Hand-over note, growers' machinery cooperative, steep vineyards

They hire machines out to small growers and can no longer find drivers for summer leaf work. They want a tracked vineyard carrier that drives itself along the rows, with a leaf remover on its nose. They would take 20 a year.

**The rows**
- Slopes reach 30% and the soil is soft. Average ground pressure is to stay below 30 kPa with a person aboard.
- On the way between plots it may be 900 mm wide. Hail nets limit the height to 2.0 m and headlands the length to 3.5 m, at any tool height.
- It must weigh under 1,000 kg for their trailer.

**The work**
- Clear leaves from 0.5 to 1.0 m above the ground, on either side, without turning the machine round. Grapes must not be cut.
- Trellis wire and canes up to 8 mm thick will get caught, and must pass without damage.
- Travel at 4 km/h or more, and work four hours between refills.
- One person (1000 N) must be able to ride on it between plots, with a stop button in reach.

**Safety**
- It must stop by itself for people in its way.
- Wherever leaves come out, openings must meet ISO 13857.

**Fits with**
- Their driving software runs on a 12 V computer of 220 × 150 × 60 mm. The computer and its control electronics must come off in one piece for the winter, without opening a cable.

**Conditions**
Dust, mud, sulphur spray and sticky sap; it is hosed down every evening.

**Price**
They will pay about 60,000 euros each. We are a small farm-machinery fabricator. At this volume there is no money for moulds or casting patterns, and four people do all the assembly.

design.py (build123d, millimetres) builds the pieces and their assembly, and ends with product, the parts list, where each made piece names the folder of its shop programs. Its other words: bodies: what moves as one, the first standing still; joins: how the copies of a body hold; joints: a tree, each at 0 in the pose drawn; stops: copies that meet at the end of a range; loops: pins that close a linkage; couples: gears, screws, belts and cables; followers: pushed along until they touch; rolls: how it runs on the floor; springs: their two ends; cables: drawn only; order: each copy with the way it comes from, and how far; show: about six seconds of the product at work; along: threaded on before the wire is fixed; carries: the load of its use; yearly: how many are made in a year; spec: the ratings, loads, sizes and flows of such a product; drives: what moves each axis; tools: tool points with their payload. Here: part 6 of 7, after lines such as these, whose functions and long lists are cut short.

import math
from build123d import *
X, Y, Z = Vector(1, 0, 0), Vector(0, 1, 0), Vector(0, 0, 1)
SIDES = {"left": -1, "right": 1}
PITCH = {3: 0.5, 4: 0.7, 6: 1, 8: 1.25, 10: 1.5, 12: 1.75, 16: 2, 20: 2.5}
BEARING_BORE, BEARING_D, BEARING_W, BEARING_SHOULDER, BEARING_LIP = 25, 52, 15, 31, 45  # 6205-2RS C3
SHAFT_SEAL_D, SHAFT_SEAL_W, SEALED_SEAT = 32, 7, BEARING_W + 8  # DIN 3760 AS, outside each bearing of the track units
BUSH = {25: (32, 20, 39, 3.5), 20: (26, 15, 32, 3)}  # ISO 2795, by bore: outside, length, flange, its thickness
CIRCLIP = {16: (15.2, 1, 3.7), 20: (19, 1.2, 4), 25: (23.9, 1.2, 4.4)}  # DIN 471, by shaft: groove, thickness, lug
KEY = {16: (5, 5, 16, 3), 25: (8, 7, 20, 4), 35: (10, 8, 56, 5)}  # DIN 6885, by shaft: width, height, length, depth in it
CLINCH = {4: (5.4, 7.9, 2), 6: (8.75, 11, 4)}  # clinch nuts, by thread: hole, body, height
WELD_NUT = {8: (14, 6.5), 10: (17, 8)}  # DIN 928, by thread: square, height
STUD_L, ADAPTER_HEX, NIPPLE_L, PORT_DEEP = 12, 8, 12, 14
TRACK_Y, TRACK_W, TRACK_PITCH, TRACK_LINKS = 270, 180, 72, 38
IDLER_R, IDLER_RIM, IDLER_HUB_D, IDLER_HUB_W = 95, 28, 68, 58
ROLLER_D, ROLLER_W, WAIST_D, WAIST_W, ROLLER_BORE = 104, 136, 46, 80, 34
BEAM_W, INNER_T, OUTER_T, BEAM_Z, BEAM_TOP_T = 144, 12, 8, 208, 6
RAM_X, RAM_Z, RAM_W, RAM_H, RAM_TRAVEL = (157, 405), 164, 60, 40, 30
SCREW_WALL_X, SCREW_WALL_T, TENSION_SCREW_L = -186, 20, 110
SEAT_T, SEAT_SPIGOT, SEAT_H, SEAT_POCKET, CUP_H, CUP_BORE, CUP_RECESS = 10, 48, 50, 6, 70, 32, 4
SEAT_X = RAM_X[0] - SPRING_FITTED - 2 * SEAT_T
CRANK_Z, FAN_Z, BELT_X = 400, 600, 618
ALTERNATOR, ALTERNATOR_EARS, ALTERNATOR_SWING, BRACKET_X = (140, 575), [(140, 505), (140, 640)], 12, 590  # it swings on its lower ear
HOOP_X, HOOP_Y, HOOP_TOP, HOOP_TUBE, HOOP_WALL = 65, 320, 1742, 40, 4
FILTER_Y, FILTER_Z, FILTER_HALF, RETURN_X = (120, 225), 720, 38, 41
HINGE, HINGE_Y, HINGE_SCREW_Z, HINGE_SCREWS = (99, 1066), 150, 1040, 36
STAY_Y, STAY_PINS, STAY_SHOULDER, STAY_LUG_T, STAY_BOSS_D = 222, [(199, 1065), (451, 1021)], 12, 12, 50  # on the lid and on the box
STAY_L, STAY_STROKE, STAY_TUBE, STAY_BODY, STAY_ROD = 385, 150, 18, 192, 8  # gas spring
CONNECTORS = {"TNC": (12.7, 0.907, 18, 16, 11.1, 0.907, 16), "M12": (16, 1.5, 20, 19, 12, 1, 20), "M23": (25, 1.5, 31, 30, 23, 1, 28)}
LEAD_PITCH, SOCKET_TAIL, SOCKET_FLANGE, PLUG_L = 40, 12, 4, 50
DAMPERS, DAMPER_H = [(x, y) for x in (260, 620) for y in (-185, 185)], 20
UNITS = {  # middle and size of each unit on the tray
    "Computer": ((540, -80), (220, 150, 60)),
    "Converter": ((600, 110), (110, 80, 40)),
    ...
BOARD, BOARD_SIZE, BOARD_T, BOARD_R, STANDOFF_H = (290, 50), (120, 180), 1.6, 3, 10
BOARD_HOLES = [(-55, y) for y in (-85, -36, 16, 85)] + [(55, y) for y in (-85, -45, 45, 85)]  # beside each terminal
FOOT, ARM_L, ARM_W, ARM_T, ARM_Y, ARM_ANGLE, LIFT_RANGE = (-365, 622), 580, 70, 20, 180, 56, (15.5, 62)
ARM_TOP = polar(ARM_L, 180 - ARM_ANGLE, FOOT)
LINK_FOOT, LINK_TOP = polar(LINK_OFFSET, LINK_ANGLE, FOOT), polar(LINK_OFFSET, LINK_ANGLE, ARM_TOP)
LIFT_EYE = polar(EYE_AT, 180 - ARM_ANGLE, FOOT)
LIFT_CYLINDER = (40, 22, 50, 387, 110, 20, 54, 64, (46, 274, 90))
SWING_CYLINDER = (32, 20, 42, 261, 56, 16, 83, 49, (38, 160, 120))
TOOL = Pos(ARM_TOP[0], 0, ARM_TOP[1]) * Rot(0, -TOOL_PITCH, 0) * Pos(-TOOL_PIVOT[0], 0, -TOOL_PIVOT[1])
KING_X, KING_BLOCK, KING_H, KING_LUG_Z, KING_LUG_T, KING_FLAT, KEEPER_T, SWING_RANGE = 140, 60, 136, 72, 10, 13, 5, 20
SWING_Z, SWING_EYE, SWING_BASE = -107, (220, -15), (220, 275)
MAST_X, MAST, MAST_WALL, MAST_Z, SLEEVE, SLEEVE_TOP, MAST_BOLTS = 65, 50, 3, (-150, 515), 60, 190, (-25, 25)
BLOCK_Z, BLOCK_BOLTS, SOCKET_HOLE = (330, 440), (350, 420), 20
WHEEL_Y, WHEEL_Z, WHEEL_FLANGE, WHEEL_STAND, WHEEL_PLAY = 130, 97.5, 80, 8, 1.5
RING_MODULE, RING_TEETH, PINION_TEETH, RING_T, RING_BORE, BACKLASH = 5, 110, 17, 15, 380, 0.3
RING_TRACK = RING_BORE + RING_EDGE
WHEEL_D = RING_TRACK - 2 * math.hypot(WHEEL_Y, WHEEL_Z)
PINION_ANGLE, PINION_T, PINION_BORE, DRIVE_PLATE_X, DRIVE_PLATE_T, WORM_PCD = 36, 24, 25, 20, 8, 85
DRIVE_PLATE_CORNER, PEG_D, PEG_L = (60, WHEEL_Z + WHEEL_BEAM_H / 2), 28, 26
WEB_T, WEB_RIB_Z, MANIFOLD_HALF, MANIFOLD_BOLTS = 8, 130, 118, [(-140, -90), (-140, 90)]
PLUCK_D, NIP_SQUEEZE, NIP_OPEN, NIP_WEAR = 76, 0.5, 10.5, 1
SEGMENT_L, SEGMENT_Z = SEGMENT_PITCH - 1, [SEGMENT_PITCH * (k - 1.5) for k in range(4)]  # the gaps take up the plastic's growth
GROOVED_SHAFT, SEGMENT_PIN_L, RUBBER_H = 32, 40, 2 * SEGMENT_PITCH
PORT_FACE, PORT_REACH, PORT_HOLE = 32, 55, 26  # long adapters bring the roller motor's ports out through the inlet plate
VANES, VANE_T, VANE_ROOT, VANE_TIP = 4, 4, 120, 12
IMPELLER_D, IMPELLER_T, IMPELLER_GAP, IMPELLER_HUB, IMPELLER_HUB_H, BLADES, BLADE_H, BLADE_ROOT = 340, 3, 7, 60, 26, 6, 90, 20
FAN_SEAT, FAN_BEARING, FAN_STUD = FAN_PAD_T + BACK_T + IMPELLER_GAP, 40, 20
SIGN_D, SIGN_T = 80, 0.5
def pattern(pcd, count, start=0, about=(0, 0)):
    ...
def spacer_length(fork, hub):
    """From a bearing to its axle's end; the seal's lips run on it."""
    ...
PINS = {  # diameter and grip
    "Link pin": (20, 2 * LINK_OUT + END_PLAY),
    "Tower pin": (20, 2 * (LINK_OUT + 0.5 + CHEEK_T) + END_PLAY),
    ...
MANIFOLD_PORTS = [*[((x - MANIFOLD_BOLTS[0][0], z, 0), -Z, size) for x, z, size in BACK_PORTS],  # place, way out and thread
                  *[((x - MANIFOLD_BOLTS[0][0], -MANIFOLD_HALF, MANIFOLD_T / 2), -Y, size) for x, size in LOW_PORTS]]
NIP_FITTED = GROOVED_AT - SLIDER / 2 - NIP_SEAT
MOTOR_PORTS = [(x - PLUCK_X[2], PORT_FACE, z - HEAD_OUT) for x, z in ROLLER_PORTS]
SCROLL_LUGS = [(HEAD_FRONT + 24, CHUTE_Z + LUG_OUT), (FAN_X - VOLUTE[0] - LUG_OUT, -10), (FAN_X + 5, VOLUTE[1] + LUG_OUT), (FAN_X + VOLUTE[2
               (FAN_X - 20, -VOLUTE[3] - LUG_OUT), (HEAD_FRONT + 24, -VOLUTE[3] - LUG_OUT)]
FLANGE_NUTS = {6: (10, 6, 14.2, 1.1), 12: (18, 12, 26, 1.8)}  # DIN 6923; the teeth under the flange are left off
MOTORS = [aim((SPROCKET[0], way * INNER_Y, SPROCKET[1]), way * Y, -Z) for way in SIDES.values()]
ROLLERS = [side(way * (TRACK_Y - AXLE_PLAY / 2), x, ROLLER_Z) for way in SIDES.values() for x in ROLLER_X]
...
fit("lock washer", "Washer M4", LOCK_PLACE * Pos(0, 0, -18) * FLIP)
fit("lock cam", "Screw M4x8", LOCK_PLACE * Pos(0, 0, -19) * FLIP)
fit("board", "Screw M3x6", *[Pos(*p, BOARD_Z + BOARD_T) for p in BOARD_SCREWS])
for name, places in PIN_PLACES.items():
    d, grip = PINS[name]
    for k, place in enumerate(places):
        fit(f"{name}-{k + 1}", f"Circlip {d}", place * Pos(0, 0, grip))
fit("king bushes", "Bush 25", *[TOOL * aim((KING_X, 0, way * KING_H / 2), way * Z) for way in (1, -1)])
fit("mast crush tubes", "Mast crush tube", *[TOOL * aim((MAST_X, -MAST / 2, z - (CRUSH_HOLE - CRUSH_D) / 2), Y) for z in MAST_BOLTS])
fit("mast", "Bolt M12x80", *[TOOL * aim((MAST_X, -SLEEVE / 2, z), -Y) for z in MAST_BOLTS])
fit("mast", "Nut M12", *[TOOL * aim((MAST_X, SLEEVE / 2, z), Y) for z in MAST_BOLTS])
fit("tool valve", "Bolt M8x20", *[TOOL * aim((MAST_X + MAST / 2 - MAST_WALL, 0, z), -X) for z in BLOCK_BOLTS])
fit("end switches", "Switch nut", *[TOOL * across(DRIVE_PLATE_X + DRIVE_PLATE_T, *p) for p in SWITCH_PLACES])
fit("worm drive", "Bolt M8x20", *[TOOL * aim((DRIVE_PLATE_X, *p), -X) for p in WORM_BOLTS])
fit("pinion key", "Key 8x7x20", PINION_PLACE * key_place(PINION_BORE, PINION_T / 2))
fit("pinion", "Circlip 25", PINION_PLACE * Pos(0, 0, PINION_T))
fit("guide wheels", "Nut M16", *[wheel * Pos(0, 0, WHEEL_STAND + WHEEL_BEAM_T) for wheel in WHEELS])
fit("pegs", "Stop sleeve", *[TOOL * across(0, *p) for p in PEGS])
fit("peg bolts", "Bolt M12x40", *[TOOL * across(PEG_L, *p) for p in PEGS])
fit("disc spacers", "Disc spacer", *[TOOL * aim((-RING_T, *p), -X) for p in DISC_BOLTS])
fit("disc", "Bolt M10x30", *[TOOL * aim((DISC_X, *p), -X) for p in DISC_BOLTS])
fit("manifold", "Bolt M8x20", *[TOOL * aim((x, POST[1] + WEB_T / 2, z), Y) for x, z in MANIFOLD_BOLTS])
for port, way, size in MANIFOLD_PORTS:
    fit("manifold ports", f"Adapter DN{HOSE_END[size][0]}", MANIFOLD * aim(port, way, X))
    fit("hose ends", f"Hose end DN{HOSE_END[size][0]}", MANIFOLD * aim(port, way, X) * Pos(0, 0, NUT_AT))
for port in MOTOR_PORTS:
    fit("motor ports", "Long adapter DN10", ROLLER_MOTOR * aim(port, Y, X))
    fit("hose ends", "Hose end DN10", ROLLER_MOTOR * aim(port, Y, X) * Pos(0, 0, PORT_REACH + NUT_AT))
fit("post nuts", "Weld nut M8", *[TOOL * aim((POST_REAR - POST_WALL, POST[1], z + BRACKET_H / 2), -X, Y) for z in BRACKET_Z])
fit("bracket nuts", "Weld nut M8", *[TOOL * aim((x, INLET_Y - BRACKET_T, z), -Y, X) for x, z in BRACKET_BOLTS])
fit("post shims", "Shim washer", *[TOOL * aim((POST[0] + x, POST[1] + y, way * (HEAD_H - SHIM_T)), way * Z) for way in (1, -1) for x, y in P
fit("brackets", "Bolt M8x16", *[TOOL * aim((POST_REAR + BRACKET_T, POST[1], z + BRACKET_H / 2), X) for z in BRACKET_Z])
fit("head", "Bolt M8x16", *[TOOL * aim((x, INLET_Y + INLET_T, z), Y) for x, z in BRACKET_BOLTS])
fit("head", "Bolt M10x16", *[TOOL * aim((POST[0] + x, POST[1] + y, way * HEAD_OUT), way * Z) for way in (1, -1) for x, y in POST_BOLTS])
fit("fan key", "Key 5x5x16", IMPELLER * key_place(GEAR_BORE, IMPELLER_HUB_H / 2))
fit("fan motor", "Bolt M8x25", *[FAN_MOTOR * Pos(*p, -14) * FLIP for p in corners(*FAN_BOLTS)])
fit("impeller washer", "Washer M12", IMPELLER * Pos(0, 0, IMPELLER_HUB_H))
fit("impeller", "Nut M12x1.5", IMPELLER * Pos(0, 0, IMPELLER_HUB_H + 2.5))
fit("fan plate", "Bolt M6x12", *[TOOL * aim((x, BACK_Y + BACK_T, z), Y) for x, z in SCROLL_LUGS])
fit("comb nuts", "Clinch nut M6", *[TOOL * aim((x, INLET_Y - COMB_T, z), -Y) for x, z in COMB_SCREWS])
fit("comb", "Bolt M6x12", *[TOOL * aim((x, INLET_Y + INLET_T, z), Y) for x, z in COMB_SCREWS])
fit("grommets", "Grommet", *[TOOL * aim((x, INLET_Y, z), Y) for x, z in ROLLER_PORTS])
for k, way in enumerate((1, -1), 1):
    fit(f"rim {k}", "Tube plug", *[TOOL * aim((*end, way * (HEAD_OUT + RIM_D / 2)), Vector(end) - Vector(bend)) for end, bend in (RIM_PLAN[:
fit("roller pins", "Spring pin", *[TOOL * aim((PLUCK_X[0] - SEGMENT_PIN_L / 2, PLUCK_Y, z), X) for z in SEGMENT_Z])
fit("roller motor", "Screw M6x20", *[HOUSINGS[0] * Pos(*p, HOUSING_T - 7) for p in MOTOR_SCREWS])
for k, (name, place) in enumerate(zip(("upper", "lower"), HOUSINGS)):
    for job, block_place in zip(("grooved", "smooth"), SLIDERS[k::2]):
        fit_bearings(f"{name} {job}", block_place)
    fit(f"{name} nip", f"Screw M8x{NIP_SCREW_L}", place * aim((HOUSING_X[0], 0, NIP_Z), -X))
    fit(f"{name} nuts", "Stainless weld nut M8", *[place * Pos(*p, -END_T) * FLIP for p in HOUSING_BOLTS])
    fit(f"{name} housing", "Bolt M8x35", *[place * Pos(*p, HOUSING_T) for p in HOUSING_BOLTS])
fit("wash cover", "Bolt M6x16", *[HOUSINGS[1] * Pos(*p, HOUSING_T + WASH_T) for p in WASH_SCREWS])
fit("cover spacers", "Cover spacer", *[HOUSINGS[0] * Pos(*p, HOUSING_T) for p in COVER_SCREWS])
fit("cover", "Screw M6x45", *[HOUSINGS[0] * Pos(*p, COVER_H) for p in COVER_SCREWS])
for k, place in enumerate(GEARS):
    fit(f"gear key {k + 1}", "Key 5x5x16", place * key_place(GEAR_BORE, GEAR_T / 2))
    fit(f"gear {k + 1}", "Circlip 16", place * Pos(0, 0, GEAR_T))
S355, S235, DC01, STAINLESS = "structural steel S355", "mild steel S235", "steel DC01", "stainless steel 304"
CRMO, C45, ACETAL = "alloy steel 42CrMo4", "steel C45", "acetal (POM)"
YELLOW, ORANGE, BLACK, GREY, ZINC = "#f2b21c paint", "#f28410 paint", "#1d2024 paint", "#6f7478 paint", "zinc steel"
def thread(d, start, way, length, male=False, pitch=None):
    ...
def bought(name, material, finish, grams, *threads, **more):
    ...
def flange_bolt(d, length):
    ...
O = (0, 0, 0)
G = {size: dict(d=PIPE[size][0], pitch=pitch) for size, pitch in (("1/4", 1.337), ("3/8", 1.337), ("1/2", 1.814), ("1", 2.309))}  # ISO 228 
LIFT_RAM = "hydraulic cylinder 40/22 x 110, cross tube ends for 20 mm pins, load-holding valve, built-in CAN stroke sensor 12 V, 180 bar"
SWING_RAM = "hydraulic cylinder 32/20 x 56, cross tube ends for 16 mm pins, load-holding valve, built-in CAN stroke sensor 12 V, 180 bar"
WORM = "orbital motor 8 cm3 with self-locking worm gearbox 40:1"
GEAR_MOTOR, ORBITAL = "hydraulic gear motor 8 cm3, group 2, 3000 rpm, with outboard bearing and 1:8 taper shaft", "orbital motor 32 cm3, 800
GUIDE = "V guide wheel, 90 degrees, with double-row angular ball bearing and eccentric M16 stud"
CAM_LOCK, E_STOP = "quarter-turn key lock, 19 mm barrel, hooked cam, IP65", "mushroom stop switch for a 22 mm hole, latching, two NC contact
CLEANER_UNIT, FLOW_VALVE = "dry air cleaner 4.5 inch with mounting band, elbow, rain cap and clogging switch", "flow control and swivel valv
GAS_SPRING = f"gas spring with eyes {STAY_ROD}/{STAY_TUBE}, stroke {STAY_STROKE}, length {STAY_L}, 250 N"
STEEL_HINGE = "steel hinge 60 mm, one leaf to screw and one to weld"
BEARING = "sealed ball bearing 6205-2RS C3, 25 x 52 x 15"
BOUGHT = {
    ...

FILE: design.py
    **{name: bought(f"quick coupler ISO 7241 A, G{size}, {flow} l/min, with dust collar", "steel", "#1c44b0 plastic", grams, thread(start=O, way=-Z, length=12, male=True, **G[size]))
       for name, size, flow, grams in (("Quick coupler", "1/4", 12, 190), ("Head coupler", "1/2", 45, 370))},
    "Oil filter": bought("spin-on hydraulic filter with head, 10 um", "aluminium", BLACK, 1200, *[thread(8, (0, y, 0), X, 18) for y in (-22, 22)],
                         thread(start=(RETURN_X, -FILTER_HALF, 0), way=Y, length=PORT_DEEP + 1, **G["1/2"])),
    "Fuse box": bought("sealed fuse and junction box 12 V with start key, fuel solenoid relay, blade fuses 15, 10, 10 and 7.5 A", "PA6", "black plastic", 400),
    "Camera": bought("outdoor camera 12 V 4 W with bracket", "aluminium", "white paint", 550),
    "Ultrasonic sensor": bought("ultrasonic distance sensor 12 V, 0.2 to 4 m, IP67", "PBT", "black plastic", 70),
    "Safety scanner": bought("outdoor safety laser scanner 12 V 5 W, 270 degrees, switched fields up to 4 m, multi-echo filter, two safe outputs, IP67", "aluminium", "yellow paint", 700),
    "Sounder": bought("warning sounder 12 V 3 W, 97 dB, IP67", "PA6", "black plastic", 110),
    "GNSS antenna": bought("GNSS antenna with M4 stud", "ABS", "white plastic", 45, thread(4, O, -Z, 6, True)),
    "Radio aerial": bought("radio control aerial 2.4 GHz, glass fibre", "GFRP", "#dfe8ee plastic", 350),
    "Aerial band": bought("cable tie 8 x 300, UV black", "PA6", "black plastic", 4, flexible=True),
    "Hoop tie": bought("cable tie 5 x 200, UV black", "PA6", "black plastic", 1.5, flexible=True),
    "Gas spring tube": bought(GAS_SPRING, "steel", BLACK, 170),
    "Gas spring rod": bought(GAS_SPRING, "steel, hard chromed", "chrome", 90),
    "Shoulder screw": bought(f"socket shoulder screw ISO 7379, shoulder 8 x {STAY_SHOULDER}, thread M6", "steel, class 12.9", "blackened steel", 12,
                             thread(6, (0, 0, -STAY_SHOULDER), -Z, 11, True)),
    "Hinge leaf": bought(STEEL_HINGE, S235, YELLOW, 65),
    "Hinge knuckle": bought(STEEL_HINGE, S235, YELLOW, 22),
    "Lock barrel": bought(CAM_LOCK, "zinc die-cast", "chrome", 18, thread(19, O, -Z, 16, True, 1)),
    "Lock plug": bought(CAM_LOCK, "zinc die-cast", "chrome", 13, thread(4, (0, 0, -18), Z, 9)),
    "Lock cam": bought(CAM_LOCK, "steel", ZINC, 10),
    "Lock nut": bought(CAM_LOCK, "steel", ZINC, 3, thread(19, O, Z, 3, pitch=1)),
    "Stop button body": bought(E_STOP, "PA6", "black plastic", 42, thread(22, O, -Z, 13, True, 1.5)),
    "Stop button head": bought(E_STOP, "PA6", "red plastic", 14),
    "Stop button nut": bought(E_STOP, "PA6", "grey plastic", 4, thread(22, O, Z, 6, pitch=1.5)),
    "Damper": bought("bonded buffer mount 20 x 20, M6 stud and tapped hole", "steel and rubber", "black rubber", 20,
                          thread(6, O, -Z, 18, True), thread(6, (0, 0, DAMPER_H), -Z, 8)),
    "Computer": bought("fanless vehicle computer 12 V 35 W", "aluminium", "#33383d paint", 2400),
    "Converter": bought("DC-DC converter 6 to 18 V in, 12 V 8 A out", "aluminium", "aluminium", 450),
    "Safety relay": bought("two-channel safety relay 12 V, contacts 16 A", "PA6", "yellow plastic", 250),
    "Scanner relay": bought("two-channel safety relay 12 V for two scanners' safe outputs, with monitored reset, contacts 16 A", "PA6", "yellow plastic", 270),
    "Inertial unit": bought("inertial measurement unit, CAN, 12 V", "aluminium", "red paint", 90),
    "Radio receiver": bought("radio control receiver with safe stop, 12 V", "ABS", "grey plastic", 180),
    "Standoff": {"bought": f"STANDOFF M3x{STANDOFF_H}"},
    "Lift cylinder barrel": bought(LIFT_RAM, "steel", BLACK, 3100),
    "Lift cylinder rod": bought(LIFT_RAM, "steel, hard chromed", "chrome", 1900),
    "Swing cylinder barrel": bought(SWING_RAM, "steel", BLACK, 1700),
    "Swing cylinder rod": bought(SWING_RAM, "steel, hard chromed", "chrome", 850),
    "Tool valve": bought(FLOW_VALVE, "aluminium", "aluminium", 2900, *[thread(8, (0, 0, z), X, 26) for z in BLOCK_BOLTS]),
    "Flow knob": bought("push-on knob 54 for an 8 mm spindle", "PA6", "red plastic", 50),
    "Swivel drive": bought(WORM, "aluminium", BLACK, 5200, *[thread(8, (*p, 0), Z, 16) for p in pattern(WORM_PCD, 4, 45)]),
    "Swivel drive shaft": bought(WORM, "steel", "bright steel", 650),
    "End switch": bought("inductive proximity switch M12 x 1, 12 V", "brass", "nickel", 30, thread(12, O, Z, 50, True, 1)),
    "Guide wheel": bought(GUIDE, "steel", ZINC, 650),
    "Guide wheel stud": bought(GUIDE, "steel", ZINC, 130, thread(16, (0, 0, WHEEL_STAND + 2), Z, 24, True)),
    "Head manifold": bought("hydraulic manifold for two motors in series, with flow regulator, relief and run-down valves", "aluminium", ZINC, 2500,
                            *[thread(8, (0, z, 0), Z, 18) for _, z in MANIFOLD_BOLTS],
                            *[thread(start=port, way=-way, length=PORT_DEEP, **G[size]) for port, way, size in MANIFOLD_PORTS]),
    "Fan motor": bought(GEAR_MOTOR, "aluminium", BLACK, 3600),
    "Fan motor shaft": bought(GEAR_MOTOR, "steel", "bright steel", 280, thread(12, (0, 0, FAN_SEAT + IMPELLER_HUB_H + FAN_STUD), -Z, FAN_STUD + 2, True, 1.5)),
    "Roller motor": bought(ORBITAL, "cast iron", BLACK, 2100, *[thread(6, (*p, 0), -Z, 12) for p in pattern(45, 3)],
                           *[thread(start=port, way=-Y, length=PORT_DEEP, **G["3/8"]) for port in MOTOR_PORTS]),
    "Roller motor shaft": bought(ORBITAL, "steel", "bright steel", 230),
    "Bearing inner ring": bought(BEARING, "bearing steel 100Cr6", "bright steel", 45),
    "Bearing outer ring": bought(BEARING, "bearing steel 100Cr6", "bright steel", 85),
    "Shaft seal": bought(f"radial shaft seal with dust lip, DIN 3760 AS {SHAFT_SEAL_D} x {BEARING_D} x {SHAFT_SEAL_W}", "rubber NBR", "black rubber", 14),
    **{f"Bush {d}": bought(f"flanged sintered bush {d} x {o} x {n}, flange {f} x {t}", "sintered bronze SINT-A50, oil-soaked", "bronze", 2 * d)
       for d, (o, n, f, t) in BUSH.items()},
    **{f"Circlip {d}": bought(f"shaft circlip DIN 471 {d} x {t}, groove {g} x {t + 0.1:.1f}", "spring steel", "blackened spring steel", round(0.0028 * d * d * t, 1), flexible=True)
       for d, (g, t, _) in CIRCLIP.items()},
    **{f"Key {w}x{h}x{n}": bought(f"parallel key DIN6885 A {w} x {h} x {n}, steel C45", C45, "bright steel", round(0.0073 * w * h * n)) for w, h, n, _ in KEY.values()},
    "Spring pin": bought(f"slotted spring pin ISO 8752 6 x {SEGMENT_PIN_L}, heavy duty", "stainless spring steel", "bright steel", 5),
    "Washer M4": bought("wide washer 4.3 x 12 x 1", "steel", ZINC, 0.8),
    "Shim washer": bought("shim washer 10.5 x 30 x 1", "stainless steel", "bright steel", 5),
    "Roller spacer": bought(f"hardened and ground seal sleeve 25 x 32 x {spacer_length(BEAM_W, ROLLER_W):.1f}", "bearing steel 100Cr6", "bright steel", 29),
    "Idler spacer": bought(f"hardened and ground seal sleeve 25 x 32 x {spacer_length(RAM_W, IDLER_HUB_W):.1f}", "bearing steel 100Cr6", "bright steel", 21),
    **{f"Washer M{d}": {"bought": f"ISO7089 M{d}"} for d in (12, 16)},
    "Stop sleeve": bought(f"spacer sleeve {PEG_D} x 13 x {PEG_L}", "steel", ZINC, 98),
    "Disc spacer": bought("spacer sleeve 18 x 10.5 x 10", "steel", ZINC, 13),
    "Cover spacer": bought("spacer sleeve 12 x 6.4 x 30", "aluminium", "aluminium", 8),
    **{name: piece for kind, (tail, pitch, _, _, coupling, fine, grip) in CONNECTORS.items() for name, piece in {
        f"Socket {kind}": bought(f"keyed panel socket {kind}, IP67", "brass", "nickel", round(0.09 * tail ** 2), thread(tail, O, -Z, SOCKET_TAIL, True, pitch),
                                 thread(coupling, (0, 0, SOCKET_FLANGE), Z, 10, True, fine)),
        f"Socket nut {kind}": bought(f"lock nut for panel socket {kind}", "brass", "nickel", round(0.25 * tail), thread(tail, O, Z, 4, pitch=pitch)),
        f"Plug {kind}": bought(f"keyed cable plug {kind} with cord grip, IP67", "brass", "black plastic", round(0.1 * grip ** 2), thread(coupling, O, Z, 9, pitch=fine))}.items()},
    "Switch nut": bought("thin lock nut M12 x 1", "brass", "nickel", 4, thread(12, O, Z, 4, pitch=1)),
    "Warning sign": bought(f"round adhesive sign {SIGN_D}, no people in the plot while the rollers turn", "aluminium", "red paint", 7),
    "Grommet": bought(f"rubber grommet for a {PORT_HOLE} mm hole in 3 mm sheet", "rubber NBR", "black rubber", 2),
    "Tube plug": bought("ribbed plug for tube 28 x 2", "LDPE", "grey plastic", 4),
    "Star knob": bought("star knob 40 with M8 x 35 stud", "PA6", "black plastic", 40, thread(8, O, -Z, 35, True)),
    "Tension screw": {"bought": f"ISO4017 M20x{TENSION_SCREW_L}"},
    "Lock nut M20": {"bought": "ISO4035 M20"},
    "Nut M12x1.5": {"bought": "ISO10511 M12x1.5"},
    "Nut M16": {"bought": "ISO4032 M16"},
    **{f"Clinch nut M{d}": {"bought": f"CLINCH M{d}"} for d in CLINCH},

    **{f"Weld nut M{d}": bought(f"square weld nut M{d}, DIN 928", S235, "bright steel", round(0.0135 * d ** 3), thread(d, O, Z, h)) for d, (_, h) in WELD_NUT.items()},
    "Stainless weld nut M8": bought("square weld nut M8, DIN 928, A2", STAINLESS, "bright steel", 7, thread(8, O, Z, 6.5)),
    **{f"Bolt M{d}x{n}": flange_bolt(d, n) for d, lengths in {6: (10, 12, 16), 8: (16, 20, 25, 35), 10: (16, 20, 25, 30, 40), 12: (30, 40, 80)}.items() for n in lengths},
    **{f"Screw {size}": {"bought": f"ISO4762 {size}"} for size in ("M3x6", "M4x8", "M4x10", "M6x20", "M6x45", "M8x20", "M16x200")},
    **{f"Sunk screw {size}": {"bought": f"ISO10642 {size}"} for size in ("M6x16", "M8x25")},
    **{f"Nut M{d}": bought(f"serrated flange nut M{d}, class 8, zinc plated, DIN 6923", "steel, class 8", ZINC, round(0.013 * d ** 3), thread(d, O, Z, d)) for d in FLANGE_NUTS},
}


def n(piece, *numbers):
    """Names of copies."""
    return [f"{piece}-{k}" for k in numbers]


def firsts(pieces):
    return [f"{piece}-1" for piece in pieces.split(", ")]


def doing(*jobs, only=""):
    """Names of the standard pieces that do these jobs."""
    return [f"{piece}-{k + 1}" for piece, copies in FITTED.items() for k, (job, _) in enumerate(copies) if job in jobs and only in piece]


def point(place, *xyz):
    return tuple((place * Pos(*xyz)).position)


def way_of(place, way=Z):
    return tuple((place * Pos(way)).position - place.position)


ORDER, JOINS = [], []


def put(names, way=None, travel=300, **join):
    """Steps that put the copies in one after the other, from way; weld="Other-1" and the like join each to those."""
    steps = []
    for name in [names] if isinstance(names, str) else names:
        steps.append({"put": [name], **({"from": tuple(way), "travel": travel} if way else {})})
        for how, others in join.items():
            JOINS.extend([name, other, how] for other in ([others] if isinstance(others, str) else others))
    return steps


def together(names, way=None, travel=300):
    return [{"put": names, **({"from": tuple(way), "travel": travel} if way else {})}]


def along(name, *moves):
    return [{"put": [name], "path": [tuple(move) for move in moves]}]


def group(name, *steps):
    return [{"group": name, "steps": [step for some in steps for step in some]}]


def drive_in(*jobs, then=None, **join):
    """Steps that put in the standard pieces of these jobs, each along its own axis; then: the way by which it comes to that axis."""
    steps = []
    for piece, copies in sorted(FITTED.items(), key=lambda item: item[0].startswith("Nut")):
        length = int(piece.split("x")[-1]) if piece.startswith(("Bolt", "Screw", "Sunk")) else {"Tension screw": TENSION_SCREW_L, "Spring pin": PLUCK_D, "Star knob": 35, "Shoulder screw": 23,
                                                                                         "Post crush tube": HOOP_TUBE, "Mast crush tube": MAST, "Long adapter DN10": PORT_REACH + STUD_L}.get(piece, 20)
        for k, (job, place) in enumerate(copies):
            if job in jobs:
                name, way = f"{piece}-{k + 1}", way_of(place)
                steps += along(name, Vector(way) * (length + 5), then) if then else put(name, way, length + 5, **join)
    return steps


def press_bearings(job, shaft, seat):
    steps = []
    for k, (its, place) in enumerate(FITTED["Bearing inner ring"]):
        if its == job:
            inner, outer = f"Bearing inner ring-{k + 1}", f"Bearing outer ring-{k + 1}"
            steps += together([inner, outer], way_of(place), 40)
            JOINS.extend([[inner, shaft, "press"], [outer, seat, "press"]])
    return steps


def sealed(job, axle, wheel):
    """A roller or idler is built on the bench; the seals' lips hold its spacers on."""
    return group(job, put(wheel), put(axle, Y, 150), press_bearings(job, axle, wheel), drive_in(f"{job} seals", press=wheel), drive_in(f"{job} spacers"))


def pinned(name, k=1):
    """A pin goes in head last, and its circlip snaps on."""
    pin = f"{name}-{k}"
    return put(pin, way_of(PIN_PLACES[name][k - 1], -Z), PINS[name][1] + 10) + drive_in(pin, snap=pin)


U, W = Vector(way_of(TOOL, X)), Vector(way_of(TOOL, Z))  # along the swivel axis, and up the mast
SIDE_PLATES = n("Frame side", 1, 2)

# All welds on steel are MAG fillets, those on stainless steel TIG; on the tanks, their bosses and the hatch ring they run all round and are leak-tested.
# The track beams are welded in a jig, on spacers, and to the cross tubes while these are open all round; the frame sides follow, welded from inside.
# Screws go in with medium threadlocker, which also seals those of the box.
CROSS_TUBES, INNER_PLATES = n("Cross tube", 1, 2), n("Inner beam plate", 1, 2)
for k, (name, way) in enumerate(SIDES.items(), 1):
    out, inner, outer, top = way * Y, f"Inner beam plate-{k}", f"Outer beam plate-{k}", f"Beam top-{k}"
    walls, saddles = n("Ram guide", k) + n("Screw wall", k), n("Axle saddle", *range(6 * k - 5, 6 * k + 1))
    ORDER += group(f"{name} outer plate", put(outer), put([*saddles[3:], f"Fork guide-{2 * k}"], -out, weld=outer),
                   put(n("Axle boss", *range(3 * k - 2, 3 * k + 1)) + n("Lashing ring", k), out, weld=outer))
    ORDER += group(f"{name} beam", put(inner), put([*saddles[:3], f"Fork guide-{2 * k - 1}", top], out, weld=inner), put(walls, out, weld=[inner, top]),
                   put(f"@{name} outer plate", out))
    JOINS += [[outer, other, "weld"] for other in (top, *walls)]
ORDER += put("@left beam") + put([*CROSS_TUBES, "Motor bridge-1"], Y, weld=INNER_PLATES) + put("@right beam", Y)
ORDER += put(SIDE_PLATES, Z, weld=[*CROSS_TUBES, "Motor bridge-1"])
ORDER += put("Belly pan-1", -Z, weld=SIDE_PLATES) + put("Nose plate-1", -X, weld=SIDE_PLATES) + put("Rear plate-1", X, weld=SIDE_PLATES)
ORDER += put("Scanner fender-1", -X, weld="Motor bridge-1")
ORDER += put("Silencer shroud-1", -Y, weld="Frame side-1") + put("Shroud end-1", -Y, weld="Silencer shroud-1")
for k, way in enumerate(SIDES.values(), 1):
    out = way * Y
    ORDER += put(f"Shelf-{k}", Z, weld=[f"Frame side-{k}", "Rear plate-1"]) + put(n("Shelf rib", *range(3 * k - 2, 3 * k + 1)), out, weld=[f"Frame side-{k}", f"Shelf-{k}"])
    ORDER += put(f"Hoop socket-{k}", Z, weld=f"Shelf-{k}") + put(f"Socket plate-{k}", out, weld=f"Hoop socket-{k}")
ORDER += group("deck", put("Deck-1"), drive_in("deck nuts", weld="Deck-1")) + put("@deck", Z)
JOINS += [["Deck-1", other, "weld"] for other in (*SIDE_PLATES, "Nose plate-1")]

ORDER += along("Top guide-1", Z * 40, -Y * 200) + along("Top guide-2", Z * 40, Y * 200) + drive_in("top guides")
for k, (name, way) in enumerate(SIDES.items(), 1):
    ORDER += sealed(f"{name} idler", f"Idler axle-{k}", f"Idler-{k}")
    ORDER += group(f"{name} fork", put(f"Ram-{k}"), put(f"Fork leg-{2 * k - 1}", -Y, weld=f"Ram-{k}"), put(f"Fork leg-{2 * k}", Y, weld=f"Ram-{k}"),
                   put(f"@{name} idler", X), drive_in(f"{name} idler axle"))
    ORDER += group(f"{name} spring", put(f"Spring seat-{k}"), put([f"Recoil spring-{k}", f"Spring cup-{k}", f"Cage tube-{k}"], X),  # squeezed in a press
                   drive_in(f"{name} cage washer"), drive_in(f"{name} cage"))
    ORDER += put(f"@{name} spring", -Z, 200) + put(f"@{name} fork", X, 500)  # ram and legs are greased
ORDER += drive_in("lock nuts") + drive_in("left tension screw", "right tension screw")
for k in range(1, len(ROLLERS) + 1):
    ORDER += sealed(f"roller {k}", f"Roller axle-{k}", f"Track roller-{k}") + put(f"@roller {k}", -Z, 150)
ORDER += drive_in("roller axles") + put("Access cover-1", -Y) + put("Access cover-2", Y) + drive_in("access covers")
for k, (name, way) in enumerate(SIDES.items(), 1):
    out = way * Y
    ORDER += together([f"Track motor-{k}", f"Track motor shaft-{k}"], out, 350) + drive_in(f"{name} motor") + along(f"Speed pickup-{k}", Z * 90, X * 310, out * 300)
    ORDER += drive_in(f"{name} hub key", press=f"Track motor shaft-{k}")
    ORDER += group(f"{name} hub", put(f"Drive hub-{k}"), put(f"Sprocket-{k}", -out, 50), drive_in(f"{name} sprocket"))
    ORDER += put(f"@{name} hub", out, 150) + put(f"Hub cap-{k}", out, 50) + drive_in(f"{name} hub")
    ORDER += [{"put": [f"Rubber track-{k}"], "in_place": "wound"}]  # endless: it is levered on with the adjuster run back
ORDER += along("Safety scanner-1", -X * 5, Z * 30, -X * 300) + put(["Safety scanner-2", "Sounder-1"], X) + drive_in("scanners", "sounder")

OIL_WALLS, FUEL_WALLS = ["Oil tank floor-1", "Oil tank wrap-1"], ["Fuel tank floor-1", "Fuel tank wrap-1"]
ORDER += group("oil tank", put("Oil tank floor-1"), put("Oil tank wrap-1", Z, 400, weld="Oil tank floor-1"),
               put("Weld boss-11", -X, 40, weld="Oil tank wrap-1"), put("Filler pocket-1", Z, weld="Oil tank wrap-1"), put(n("Pocket cheek", 1, 2), Z, weld=["Oil tank wrap-1", "Filler pocket-1"]),
               put("Oil tank back-1", Y, weld=OIL_WALLS), put("Oil tank face-1", -Y, weld=OIL_WALLS), put("Hatch ring-1", -Y, weld="Oil tank face-1"),
               put(n("Tank pad", 1, 2), Z, weld="Oil tank wrap-1"), put("Weld boss-1", Z, weld="Filler pocket-1"), put("Weld boss-2", X, weld="Oil tank wrap-1"),
               put([*n("Weld boss", 3, 10), "Suction boss-1"], Y, weld="Oil tank back-1"), put(n("Weld boss", 6, 7), -X, weld="Oil tank wrap-1"),
               put("Weld boss-8", -Z, weld="Oil tank floor-1"), put(n("Hose union", 4, 5), -X, 20),
               put(["Hatch gasket-1", "Tank hatch-1"], -Y), drive_in("hatch"), put("Filler plug-1", Z, 20), put(firsts("Sight glass, Level plug"), X, 20))
ORDER += along("@oil tank", Z * 20, -Y * 300) + drive_in("left tank")
ORDER += group("fuel tank", put("Fuel tank floor-1"), put("Fuel tank wrap-1", Z, 450, weld="Fuel tank floor-1"),
               put("Fuel tank end-1", X, weld=FUEL_WALLS), put("Fuel tank back-1", -Y, weld=FUEL_WALLS),
               put("Fuel tank face-1", Y, weld=FUEL_WALLS), put(n("Tank pad", 3, 4), X, weld="Fuel tank end-1"), put("Fuel neck-1", Z, weld="Fuel tank wrap-1"),
               put(n("Weld boss", 4, 5), -Y, weld="Fuel tank back-1"), put("Weld boss-9", -Z, weld="Fuel tank floor-1"),
               put(n("Tank pad", 5, 6), -X, weld="Fuel tank wrap-1"), put(n("Tank pad", 7, 8), Z, weld="Fuel tank wrap-1"),
               put("Fuel cap-1", Z, 30), put("Slotted panel-1", X), drive_in("rear panel"),
               put("Header tank-1", Z), drive_in("header tank"), put("Pressure cap-1", Z, 30))
ORDER += along("@fuel tank", Z * 20, Y * 300) + drive_in("right tank") + put(n("Drain plug", 1, 2), -Z, 20) + put("Hose union-2", -Y, 20)
ORDER += put("Battery tray-1", Y) + put("Battery-1", Z) + along("Battery strap-1", Z * 30, Y * 200) + put("Isolator-1", Z) + drive_in("battery", "isolator")
ORDER += put("Fuel filter-1", Z) + drive_in("fuel filter")
ORDER += group("power pack", together(firsts("Engine, Crankshaft, Cooling fan")), together(firsts("Alternator, Alternator pulley"), Y, 150), drive_in("alternator"),
               [{"put": ["Fan belt-1"], "in_place": "wound"}],  # it is laid on with the alternator swung in
               put("Belt guard-1", -Y, 100), put("Alternator guard-1", Y, 250), drive_in("belt guard"), put("Bell housing-1", -X), drive_in("bell housing"),
               together(firsts("Pump stack, Pump shaft"), -X), drive_in("pump"), put(n("Rubber mount", 1, 2, 3, 4), -Z, 40))
ORDER += put("@power pack", Z, 700) + group("cooler", put("Radiator-1"), put(n("Rubber mount", 5, 6), -Z, 40), put(n("Damper", 5, 6), X, 30))
ORDER += put("@cooler", X) + drive_in("mounts") + along("Fan guard-1", -Y * 37, Z * 450) + along("Fan guard-2", Y * 37, Z * 450) + drive_in("fan guard")
ORDER += along(*doing("under alternator"), -X * 180, Z * 500)
ORDER += along("Suction elbow-1", Y * 14, -X * 160, Z * 400) + put("Hose union-1", Y, 20) + put("Hose union-3", -Y, 20) + along("Breather-1", Y * 14, Z * 300)
ORDER += group("exhaust", put("Exhaust pipe-1"), put("Exhaust flange-1", X, 20, weld="Exhaust pipe-1")) + along("@exhaust", -X * 5, Z * 500) + drive_in("exhaust")
ORDER += [{"put": ["Exhaust lagging-1"], "in_place": "wound"}]
ORDER += group("link pipe", put("Link pipe-1"), put("Exhaust bellows-1", X, 60, clamp="Link pipe-1"), put("Exhaust sleeve-1", -X, 120, clamp="Link pipe-1"))
ORDER += put("@link pipe", -X, 720) + put("Silencer-1", -X, 380, clamp="Exhaust sleeve-1") + drive_in("silencer")  # the cuffs' clamp screws are left off
JOINS += [["Exhaust bellows-1", "Exhaust pipe-1", "clamp"]]
ORDER += put("Grille-1", X) + drive_in("grille")
ORDER += group("platform", put("Platform rim-1"), put(n("Platform foot", 1, 2), -X, weld="Platform rim-1"), put("Platform tread-1", Z, weld="Platform rim-1"),
               put("Platform lug-1", X, weld="Platform rim-1"))
ORDER += put("@platform", X) + drive_in("platform")

POSTS = n("Hoop post", 1, 2)
# the swivel adapter's nut is drawn up before the return filter's bolts
ORDER += group("return filter", put("Oil filter-1"), put("Swivel adapter-1", -Y, 20)) + group("charge filter", put("Oil filter-2"), drive_in("spare port"))
ORDER += group("hoop", put("Hoop brace-1"), put(POSTS, -X, weld="Hoop brace-1"), put("Hoop bar-1", Z, weld=POSTS), put("Valve plate-1", -X, weld=["Hoop brace-1", *POSTS]),
               *[drive_in(f"{name} crush tubes", weld=post) for name, post in zip(SIDES, POSTS)],
               put("Rack rail-1", X, weld="Hoop brace-1"), put(n("Cradle", 1, 2), Z, weld="Rack rail-1"), put(n("Grille tab", 1, 2), X, weld="Rack rail-1"),
               put("Valve bank-1", X), drive_in("return port"), put("@return filter", Y, 30), put("@charge filter", X), drive_in("valves", "reliefs"), drive_in("couplers"),
               put("Fuse box-1", -X), drive_in("fuse box"))
ORDER += put("@hoop", Z, 600) + drive_in("hoop", then=-X * 120) + drive_in("rack") + together(firsts("Air cleaner, Intake stack"), -Y) + drive_in("air cleaner")
ORDER += put(["Camera-1", *n("Ultrasonic sensor", 1, 2), "Radio aerial-1"], -X) + drive_in("camera", "sonars") + put("GNSS antenna-1", Z, 20)
for band in n("Aerial band", 1, 2, 3):
    ORDER += [{"put": [band], "in_place": "tied"}]
    JOINS += [[band, "Radio aerial-1", "tie"], [band, "Hoop post-1", "tie"]]
for band, tube in zip(n("Hoop tie", 1, 2, 3, 4), [*n("Hoop post", 1, 2, 2), "Hoop bar-1"]):
    ORDER += [{"put": [band], "in_place": "tied"}]
    JOINS += [[band, tube, "tie"]]

ORDER += group("tray", put("Tray-1"), put(n("Standoff", *range(1, len(BOARD_HOLES) + 1)), -Z, 20, press="Tray-1"), drive_in("tray nuts", press="Tray-1"),
               put([*n("Valve driver board", 1), *[f"{name}-1" for name in UNITS]], Z), drive_in("board", "units"))
ORDER += group("box", put("Box body-1"), put("Box front-1", -X, weld="Box body-1"), put("Box rear-1", X, weld="Box body-1"),
               drive_in("box nuts", weld="Box body-1"), drive_in("hinge nuts", press="Box front-1"),
               drive_in("sockets"), drive_in("socket nuts"),
               together(firsts("Lock barrel, Lock plug"), X, 40), put(firsts("Lock nut, Lock cam"), -X, 40), drive_in("lock washer"), drive_in("lock cam"),
               *[together([f"Stop button body-{k}", f"Stop button head-{k}"], way, 60) + put(f"Stop button nut-{k}", -way, 60) for k, way in enumerate((X, Y), 1)],
               put(n("Damper", 1, 2, 3, 4), Z), drive_in("dampers"), put("@tray", Z), drive_in("tray"))
ORDER += put("@box", Z, 250) + put(n("Cradle pad", 1, 2, 3, 4), Z, 100) + drive_in("box") + drive_in("plugs")
ORDER += group("lid", put("Box lid-1"), put("Lid handle-1", X, weld="Box lid-1"), put(firsts("Lock keeper, Stay lug"), -Z, weld="Box lid-1"),
               *[together([f"Hinge leaf-{k}", f"Hinge knuckle-{k}"], -Z) for k in (1, 2)], put("Lid seal-1", -Z, glue="Box lid-1"),
               together(firsts("Gas spring tube, Gas spring rod"), -Z), put("Stay boss-1", -Z), drive_in("stay on lid", "stay on boss"))
JOINS += [[knuckle, "Box lid-1", "weld"] for knuckle in n("Hinge knuckle", 1, 2)]
ORDER += put("@lid", Z, 150) + drive_in("hinges", "stay boss")  # the boss is bolted on with the lid open and the gas spring at full length

ORDER += group("arm base", put("Arm base-1"), put(n("Base rib", 1, 2), -Z, weld="Arm base-1"), put("Arm table-1", Z, weld="Arm base-1"), put(n("Tower", 1, 2), Z, weld="Arm table-1"),
               put("Tower rib-1", Z, weld=["Arm table-1", *n("Tower", 1, 2)]), put(n("Foot lug", 1, 2), Z, weld=["Arm table-1", "Tower rib-1"]),
               put("Tower wall-1", X, weld=["Arm base-1", "Arm table-1", *n("Tower", 1, 2)]), put("Arm axle-1", -Y, 400, weld=n("Foot lug", 1, 2)))
ORDER += put("@arm base", Z) + drive_in("arm base")
ARMS, CHEEKS = n("Lift arm", 1, 2), n("Carrier cheek", 1, 2)
ORDER += group("arms", put("Arm tube-1"), put(ARMS[0], -Y, weld="Arm tube-1"), put(ARMS[1], Y, weld="Arm tube-1"),
               put(n("Eye lug", 1, 2), way_of(ARM, -X), weld="Arm tube-1"), drive_in("arm bushes"))
JOINS += [[bush, ARMS[k // 2], "press"] for k, bush in enumerate(doing("arm bushes"))]
ORDER += put("@arms", way_of(ARM, X), 200) + put("Arm pin-1", -Y, 70) + put("Arm pin-2", Y, 70) + drive_in("foot pins")
ORDER += group("carrier", put("King block-1"), put(CHEEKS, U, weld="King block-1"), put("Arm axle-2", -Y, 400, weld=CHEEKS),
               put("Swing channel-1", Y, 100, weld=[*CHEEKS, "King block-1"]), drive_in("king bushes", press="King block-1"))
ORDER += put("@carrier", -U, 400) + put("Arm pin-3", -Y, 70) + put("Arm pin-4", Y, 70) + drive_in("top pins")
ORDER += together(firsts("Lift cylinder barrel, Lift cylinder rod"), way_of(LIFT_BARREL), 200) + pinned("Link pin", 1)
for k, name in enumerate(SIDES, 1):
    ORDER += group(f"{name} link", put(f"Top link-{k}"), drive_in(f"{name} link bushes", press=f"Top link-{k}")) + put(f"@{name} link", Z, 300)
ORDER += pinned("Tower pin") + pinned("Link pin", 2)
ORDER += group("swing frame", put("Mast sleeve-1"), put(["King lug-1", *n("Swing lever", 1, 2)], U, weld="Mast sleeve-1"), put("Pin keeper-1", W, weld="King lug-1"),
               put(n("Wheel beam", 1, 2), -U, weld="Mast sleeve-1"), put("Drive plate-1", W, weld="Wheel beam-1"),
               together(firsts("Swing cylinder barrel, Swing cylinder rod"), U), pinned("Lever pin"))
ORDER += put("@swing frame", -Y, 700) + pinned("King pin") + pinned("Channel pin")
ORDER += group("mast", put("Mast-1"), drive_in("mast crush tubes", weld="Mast-1"), put("Tool valve-1", U), drive_in("tool valve", then=-U * MAST),
               put("Flow knob-1", W, 30, press="Tool valve-1"))
ORDER += put("@mast", W, 400) + drive_in("mast")
ORDER += put(n("End switch", 1, 2), -U, 60) + drive_in("end switches")
ORDER += together(firsts("Swivel drive, Swivel drive shaft"), U, 60) + drive_in("worm drive") + drive_in("pinion key", press="Swivel drive shaft-1")
ORDER += group("ring", put("Ring gear-1"), drive_in("pegs"), drive_in("peg bolts"),
               *[together([f"Guide wheel-{k}", f"Guide wheel stud-{k}"], Vector(point(TOOL, *O)) - wheel.position, 40) for k, wheel in enumerate(WHEELS, 1)])
ORDER += put("@ring", -U, 100) + drive_in("guide wheels") + put("Pinion-1", -U, 60) + drive_in("pinion", snap="Swivel drive shaft-1") + drive_in("disc spacers")
ORDER += group("head carrier", put("Swivel disc-1"), put("Head web-1", -U, weld="Swivel disc-1"), put("Head post-1", -U, weld="Head web-1"),
               put(n("Head rib", 1, 2), Y, weld=["Swivel disc-1", "Head web-1", "Head post-1"]),
               *[put(nut, way * W, 60, weld="Head post-1") for nut, way in zip(doing("post nuts"), (-1, 1))],
               put("Post cap-1", W, weld="Head post-1"), put("Post cap-2", -W, weld="Head post-1"), put(n("Head bracket", 1, 2), U, 120),
               *[put(nut, -Y, 25, weld=f"Head bracket-{k}") for k, nut in enumerate(doing("bracket nuts"), 1)], drive_in("brackets", "post shims"))
ORDER += group("manifold", put("Head manifold-1"), drive_in("manifold ports"))
ORDER += put("@head carrier", -U, 100) + drive_in("disc") + put("@manifold", -Y) + drive_in("manifold")

ENDS, BLADE_NAMES = n("End plate", 1, 2), n("Impeller blade", *range(1, BLADES + 1))
ORDER += group("impeller", put("Impeller disc-1"), put("Impeller hub-1", -Y, weld="Impeller disc-1"), put(BLADE_NAMES, -Y, weld=firsts("Impeller disc, Impeller hub")),
               put("Impeller ring-1", -Y, weld=BLADE_NAMES))  # it is balanced after welding
ORDER += group("fan motor", together(firsts("Fan motor, Fan motor shaft")), drive_in("fan key", press="Fan motor shaft-1"))
ORDER += group("fan", put("Fan plate-1"), put("Fan motor pad-1", Y, weld="Fan plate-1"), put("@fan motor", Y, 80), drive_in("fan motor"),
               put("@impeller", -Y, 80), drive_in("impeller washer"), drive_in("impeller"))
SEGMENTS, LUGS = n("Grooved segment", *range(1, len(SEGMENT_Z) + 1)), n("Scroll lug", *range(1, len(SCROLL_LUGS) + 1))
VANE_NAMES, HOUSING_NAMES = n("Chute vane", *range(1, VANES + 1)), firsts("Bearing housing, Lower housing")
ROLLER_STEPS = {
    "grooved": put("Grooved shaft-1") + put(SEGMENTS, W, 700) + drive_in("roller pins", press="Grooved shaft-1"),
    "smooth": put("Roller core-1") + put("Upper journal-1", W, 40, press="Roller core-1") + put("Lower journal-1", -W, 40, press="Roller core-1")
              + put("Rubber sleeve-1", W, 700, glue="Roller core-1"),
}
for k, (job, shafts) in enumerate(zip(ROLLER_STEPS, (n("Grooved shaft", 1, 1), firsts("Upper journal, Lower journal"))), 1):
    for name, shaft, seat in zip(("upper", "lower"), shafts, n("Bearing block", 2 * k - 1, 2 * k)):
        ORDER += group(f"{name} {job} block", put(seat), press_bearings(f"{name} {job}", shaft, seat))
    ORDER += group(f"{job} roller", ROLLER_STEPS[job], put(f"@upper {job} block", W, 60), put(f"@lower {job} block", -W, 60))
ORDER += group("leaf guard", put("Leaf guard-1"), put("Duct lip-1", Y, weld="Leaf guard-1"))
JOINS += [["Leaf guard-1", end, "weld"] for end in ENDS]
ORDER += group("comb", put("Comb-1"), drive_in("comb nuts", press="Comb-1"))
for k, (name, way) in enumerate((("upper", W), ("lower", -W)), 1):  # the nip screws are run home last, when the housings are bolted on
    ORDER += group(f"{name} nip spring", put(f"Nip spring-{k}"), put(f"Spring button-{k}", -U, 20))
    ORDER += group(f"{name} housing", put(HOUSING_NAMES[k - 1]), put(f"@{name} nip spring", -way, 30), drive_in(f"{name} nip"),
                   together(firsts("Roller motor, Roller motor shaft"), -W, 60) + drive_in("roller motor") if name == "upper"
                   else put("Wash cover-1", -W, 30) + drive_in("wash cover"))
GEAR_SHAFTS = firsts("Upper journal, Roller motor shaft")
ORDER += group("head", put("Inlet plate-1"), put("Fan scroll-1", Y, weld="Inlet plate-1"), put(LUGS + VANE_NAMES, Y, weld="Fan scroll-1"),
               put(n("Duct wall", 1, 2), -Y, weld="Inlet plate-1"), put(ENDS[0], W, weld="Inlet plate-1"), put(ENDS[1], -W, weld="Inlet plate-1"),
               drive_in("upper nuts", weld=ENDS[0]), drive_in("lower nuts", weld=ENDS[1]),
               put("@leaf guard", -Y), put("Head rim-1", W, weld=ENDS[0]), put("Head rim-2", -W, weld=ENDS[1]),
               drive_in("rim 1", press="Head rim-1"), drive_in("rim 2", press="Head rim-2"), drive_in("grommets", snap="Inlet plate-1"),
               put("@fan", Y, 150), drive_in("fan plate"), along("@comb", -Y * 54, U * 40, W * 620), drive_in("comb"),
               along("@grooved roller", U * 36, W * 700), put("@smooth roller", W, 700), put("@lower housing", -W), drive_in("lower housing"),
               put("@upper housing", W, 200), drive_in("upper housing", "motor ports"),
               *[drive_in(f"gear key {k}", press=shaft) for k, shaft in enumerate(GEAR_SHAFTS, 1)], put(n("Roller gear", 1, 2), W, 40),
               *[drive_in(f"gear {k}", snap=shaft) for k, shaft in enumerate(GEAR_SHAFTS, 1)])
ORDER += put("@head", -U, 200) + drive_in("head", "cover spacers") + put("Gear cover-1", W, 100) + drive_in("cover", "hose ends")
ORDER += put("Warning sign-1", -Y, 60, glue="Leaf guard-1") + put("Warning sign-2", Y, 60, glue="Fan plate-1")

BODIES = {
    "frame": ["Frame side-1"],
    "crankshaft": firsts("Crankshaft, Pump shaft"),
    "cooling fan": ["Cooling fan-1"],
    "alternator": ["Alternator pulley-1"],
    "lid": [*firsts("Box lid, Lid seal, Lid handle, Lock keeper, Stay lug"), *n("Hinge knuckle", 1, 2), *doing("stay on lid")],
    "stay tube": ["Gas spring tube-1"],
    "stay rod": ["Gas spring rod-1"],
    "lock": [*firsts("Lock plug, Lock cam"), *doing("lock washer", "lock cam")],
    "arms": [*ARMS, "Arm tube-1", *n("Eye lug", 1, 2), "Link pin-1", *doing("arm bushes", "Link pin-1")],
    "top links": [*n("Top link", 1, 2), *doing("left link bushes", "right link bushes")],
    "lift barrel": ["Lift cylinder barrel-1"],
    "lift rod": ["Lift cylinder rod-1"],
    "carrier": [*CHEEKS, *firsts("King block, Swing channel, Channel pin"), "Arm axle-2", "Link pin-2", *n("Arm pin", 3, 4),
                *doing("top pins", "king bushes", "Link pin-2", "Channel pin-1")],
    "swing barrel": ["Swing cylinder barrel-1"],
    "swing rod": ["Swing cylinder rod-1"],
    "swing frame": [*firsts("Mast sleeve, King lug, Pin keeper, Drive plate, Mast, Tool valve, Flow knob, Swivel drive, King pin, Lever pin"),
                    *[name for piece in ("Swing lever", "Wheel beam", "End switch") for name in n(piece, 1, 2)], *n("Guide wheel stud", 1, 2, 3, 4),
                    *doing("King pin-1", "Lever pin-1", "mast", "mast crush tubes", "tool valve", "worm drive", "guide wheels", "end switches")],
    "pinion": [*firsts("Pinion, Swivel drive shaft"), *doing("pinion", "pinion key")],
    **{f"guide wheel {k}": n("Guide wheel", k) for k in (1, 2, 3, 4)},
    "head": [*firsts("Ring gear, Swivel disc, Head web, Head post, Head manifold, Inlet plate, Leaf guard, Duct lip, Fan scroll, Fan plate, "
                     "Fan motor pad, Fan motor, Comb, Roller motor, Gear cover, Wash cover"), *HOUSING_NAMES, *LUGS, *VANE_NAMES, *n("Bearing block", 3, 4), *n("Warning sign", 1, 2),
             *[name for piece in ("Head rib", "Post cap", "Head bracket", "End plate", "Duct wall", "Head rim", "Spring button", "Nip spring")
               for name in n(piece, 1, 2)],
             *doing("disc spacers", "disc", "manifold", "brackets", "head", "fan motor", "fan plate", "comb nuts", "comb", "roller motor",
                    "upper housing", "lower housing", "upper nip", "lower nip", "cover spacers", "cover", "rim 1", "rim 2", "grommets",
                    "pegs", "peg bolts", "post nuts", "bracket nuts", "post shims", "upper nuts", "lower nuts",
                    "manifold ports", "motor ports", "hose ends", "wash cover"),
             *doing("upper smooth", "lower smooth", only="outer")],
    "nip blocks": [*n("Bearing block", 1, 2), *doing("upper grooved", "lower grooved", only="outer")],
    "impeller": [*firsts("Impeller hub, Impeller disc, Impeller ring, Fan motor shaft"), *BLADE_NAMES, *doing("fan key", "impeller washer", "impeller")],
    "grooved roller": ["Grooved shaft-1", *SEGMENTS, *doing("roller pins"), *doing("upper grooved", "lower grooved", only="inner")],
    "smooth roller": [*firsts("Roller core, Rubber sleeve, Roller gear, Upper journal, Lower journal"), *doing("gear key 1", "gear 1"),
                      *doing("upper smooth", "lower smooth", only="inner")],
    "roller drive": ["Roller motor shaft-1", "Roller gear-2", *doing("gear key 2", "gear 2")],
}


def joint(name, on, moves, place, axis, kind="hinge", **more):
    return {"name": name, "type": kind, "on": on, "moves": moves, "at": tuple(place), "axis": tuple(axis), **more}


def upright(xz):
    return xz[0], 0, xz[1]


LIFT_TURN = [angle - ARM_ANGLE for angle in LIFT_RANGE]

JOINTS = [
    joint("engine", "frame", "crankshaft", CRANK.position, X),
    joint("cooling fan", "frame", "cooling fan", (BELT_X, 0, FAN_Z), X),
    joint("alternator", "frame", "alternator", (BELT_X, *ALTERNATOR), X),
    joint("lock", "frame", "lock", LOCK_PLACE.position, -X, range=[0, 90], holds_by=["Lock plug-1", "Lock barrel-1"]),  # at 90 the hook lies over the keeper
    # the lid stays shut by its weight, and open by 23 N m of gas pressure, not by friction
    joint("lid", "frame", "lid", upright(HINGE), -Y, range=[0, 90], holds_by=firsts("Gas spring tube, Gas spring rod")),
    joint("stay", "lid", "stay tube", STAY.position, Y),
    joint("stay rod", "stay tube", "stay rod", STAY.position + STAY_WAY, STAY_WAY.normalized(), "slide", range=[STAY_L - STAY_STROKE - STAY_WAY.length, STAY_L - STAY_WAY.length]),
    joint("lift", "frame", "arms", upright(FOOT), Y, range=LIFT_TURN),
    joint("level", "arms", "carrier", upright(ARM_TOP), Y),
    joint("top links", "frame", "top links", upright(LINK_FOOT), Y),
    joint("lift barrel", "frame", "lift barrel", upright(LINK_FOOT), Y),
    joint("lift rod", "lift barrel", "lift rod", upright(LIFT_EYE), LIFT_WAY.normalized(), "slide", range=[-LIFT_OUT, LIFT_CYLINDER[4] - LIFT_OUT]),
    joint("swing", "carrier", "swing frame", point(TOOL, KING_X, 0, 0), W, range=[-SWING_RANGE, SWING_RANGE]),
    joint("swing barrel", "carrier", "swing barrel", SWING_BARREL.position, W),
    joint("swing rod", "swing barrel", "swing rod", point(TOOL, *SWING_EYE, SWING_Z), -Y, "slide", range=[-SWING_OUT, SWING_CYLINDER[4] - SWING_OUT]),
    joint("swivel", "swing frame", "head", TOOL.position, -U, range=[0, 180]),
    joint("pinion", "swing frame", "pinion", PINION_PLACE.position, -U),
    *[joint(f"guide wheel {k}", "swing frame", f"guide wheel {k}", wheel.position, -U) for k, wheel in enumerate(WHEELS, 1)],
    joint("fan", "head", "impeller", IMPELLER.position, Y),
    joint("rollers", "head", "roller drive", GEARS[1].position, W),
    joint("smooth roller", "head", "smooth roller", GEARS[0].position, W),
    joint("nip", "head", "nip blocks", SLIDERS[0].position, U, "slide", range=[-NIP_OPEN, 0]),
    joint("grooved roller", "nip blocks", "grooved roller", SLIDERS[0].position, W),
]
COUPLES = [
    {"follows": "cooling fan", "drive": "engine", "between": ["Cooling fan-1", "Crankshaft-1"], "belt": "Fan belt-1"},
    {"follows": "alternator", "drive": "engine", "between": ["Alternator pulley-1", "Crankshaft-1"], "belt": "Fan belt-1"},
    {"follows": "pinion", "drive": "swivel", "ratio": -RING_TEETH / PINION_TEETH, "between": ["Pinion-1", "Ring gear-1"]},
    *[{"follows": f"guide wheel {k}", "drive": "swivel", "ratio": RING_TRACK / WHEEL_D, "between": [f"Guide wheel-{k}", "Ring gear-1"], "friction": True, "planet": True}
      for k in (1, 2, 3, 4)],
    {"follows": "smooth roller", "drive": "rollers", "ratio": -1, "between": ["Roller gear-1", "Roller gear-2"]},
    {"follows": "grooved roller", "drive": "smooth roller", "ratio": -1, "between": ["Grooved segment-2", "Rubber sleeve-1"], "friction": True},
]
STOPS = [{"joint": "lid", "at": 90, "between": ["Box lid-1", "Hoop bar-1"]}, {"joint": "lid", "at": 0, "between": ["Lid seal-1", "Box rear-1"]},
         *[{"joint": "swivel", "at": angle, "between": [f"Stop sleeve-{k}", "Drive plate-1"]} for k, angle in enumerate((0, 180), 1)],
         {"joint": "nip", "at": -NIP_OPEN, "between": ["Bearing block-1", "Bearing housing-1"]}, {"joint": "nip", "at": 0, "between": ["Grooved segment-2", "Rubber sleeve-1"]}]
SPRINGS = [{"copy": f"Nip spring-{k}", "from": ["head", point(place, *O)], "to": ["nip blocks", point(place, 0, 0, NIP_FITTED)]} for k, place in enumerate(NIP_SPRINGS, 1)]
FOLLOWERS, DRIVES, ADJUSTER_TURN = [], [], 360 * RAM_TRAVEL / PITCH[20]
for k, (name, way) in enumerate(SIDES.items(), 1):
    y, track = way * TRACK_Y, f"Rubber track-{k}"
    BODIES[f"{name} sprocket"] = [*[f"{piece}-{k}" for piece in ("Track motor shaft", "Drive hub", "Hub cap", "Sprocket")], *doing(f"{name} hub key", f"{name} sprocket", f"{name} hub")]
    BODIES[f"{name} fork"] = [*[f"{piece}-{k}" for piece in ("Ram", "Spring cup", "Idler axle")], *n("Fork leg", 2 * k - 1, 2 * k),
                              *doing(f"{name} idler axle", f"{name} idler spacers"), *doing(f"{name} idler", only="inner")]
    BODIES[f"{name} spring seat"] = [f"Spring seat-{k}", f"Cage tube-{k}", *doing(f"{name} cage washer", f"{name} cage")]
    BODIES[f"{name} adjuster"], BODIES[f"{name} lock nut"] = [f"Tension screw-{k}"], [f"Lock nut M20-{k}"]
    BODIES[f"{name} idler"] = [f"Idler-{k}", *doing(f"{name} idler seals"), *doing(f"{name} idler", only="outer")]
    JOINTS += [joint(f"{name} track", "frame", f"{name} sprocket", MOTORS[k - 1].position, -Y),
               joint(f"{name} tensioner", "frame", f"{name} fork", (RAM_X[0], y, RAM_Z), X, "slide", range=[-RAM_TRAVEL, 0]),  # recoil from the taut track
               # the screw sets the track's sag through the caged spring, or lets the fork back to change the track; the range is its working one,
               # with no stop behind it, and the track keeps its shape
               joint(f"{name} adjuster", "frame", f"{name} adjuster", (SCREW_WALL_X, y, RAM_Z), X, "screw", pitch=PITCH[20],
                     range=[-ADJUSTER_TURN, ADJUSTER_TURN], holds_by=[f"Lock nut M20-{k}", f"Screw wall-{k}"], after={f"{name} lock nut": -ADJUSTER_TURN}),
               joint(f"{name} lock nut", f"{name} adjuster", f"{name} lock nut", (SCREW_WALL_X, y, RAM_Z), X, "screw", pitch=PITCH[20], range=[-ADJUSTER_TURN, 0]),
               joint(f"{name} spring seat", f"{name} fork", f"{name} spring seat", (SEAT_X, y, RAM_Z), X, "slide", range=[0, RAM_TRAVEL]),
               joint(f"{name} idler", f"{name} fork", f"{name} idler", IDLERS[k - 1].position, -Y)]
    COUPLES.append({"follows": f"{name} idler", "drive": f"{name} track", "between": [f"Idler-{k}", f"Sprocket-{k}"], "belt": track})
    STOPS += [{"joint": f"{name} tensioner", "at": -RAM_TRAVEL, "between": [f"Fork leg-{2 * k}", f"Ram guide-{k}"]},
              {"joint": f"{name} tensioner", "at": 0, "between": [f"Idler-{k}", track]},
              {"joint": f"{name} spring seat", "at": 0, "between": [f"Washer M16-{k}", f"Spring cup-{k}"]}]
    FOLLOWERS.append({"joint": f"{name} spring seat", "between": [f"Spring seat-{k}", f"Tension screw-{k}"], "toward": -1})
    SPRINGS.append({"copy": f"Recoil spring-{k}", "from": [f"{name} spring seat", (SEAT_X + SEAT_T, y, RAM_Z)], "to": [f"{name} fork", (RAM_X[0] - SEAT_T, y, RAM_Z)]})
    # 200 cm3 at 175 bar and 85%; 21 l/min from each pump section
    DRIVES.append({"joint": f"{name} track", "by": [f"Track motor-{k}", f"Track motor shaft-{k}"], "rated": 380, "peak": 470, "speed": 630, "brake": True})
    for r in range(3 * k - 2, 3 * k + 1):
        BODIES[f"track roller {r}"] = [f"Track roller-{r}", *doing(f"roller {r} seals"), *doing(f"roller {r}", only="outer")]
        JOINTS.append(joint(f"track roller {r}", "frame", f"track roller {r}", ROLLERS[r - 1].position, -Y))
        COUPLES.append({"follows": f"track roller {r}", "drive": f"{name} track", "between": [f"Track roller-{r}", f"Sprocket-{k}"], "belt": track})
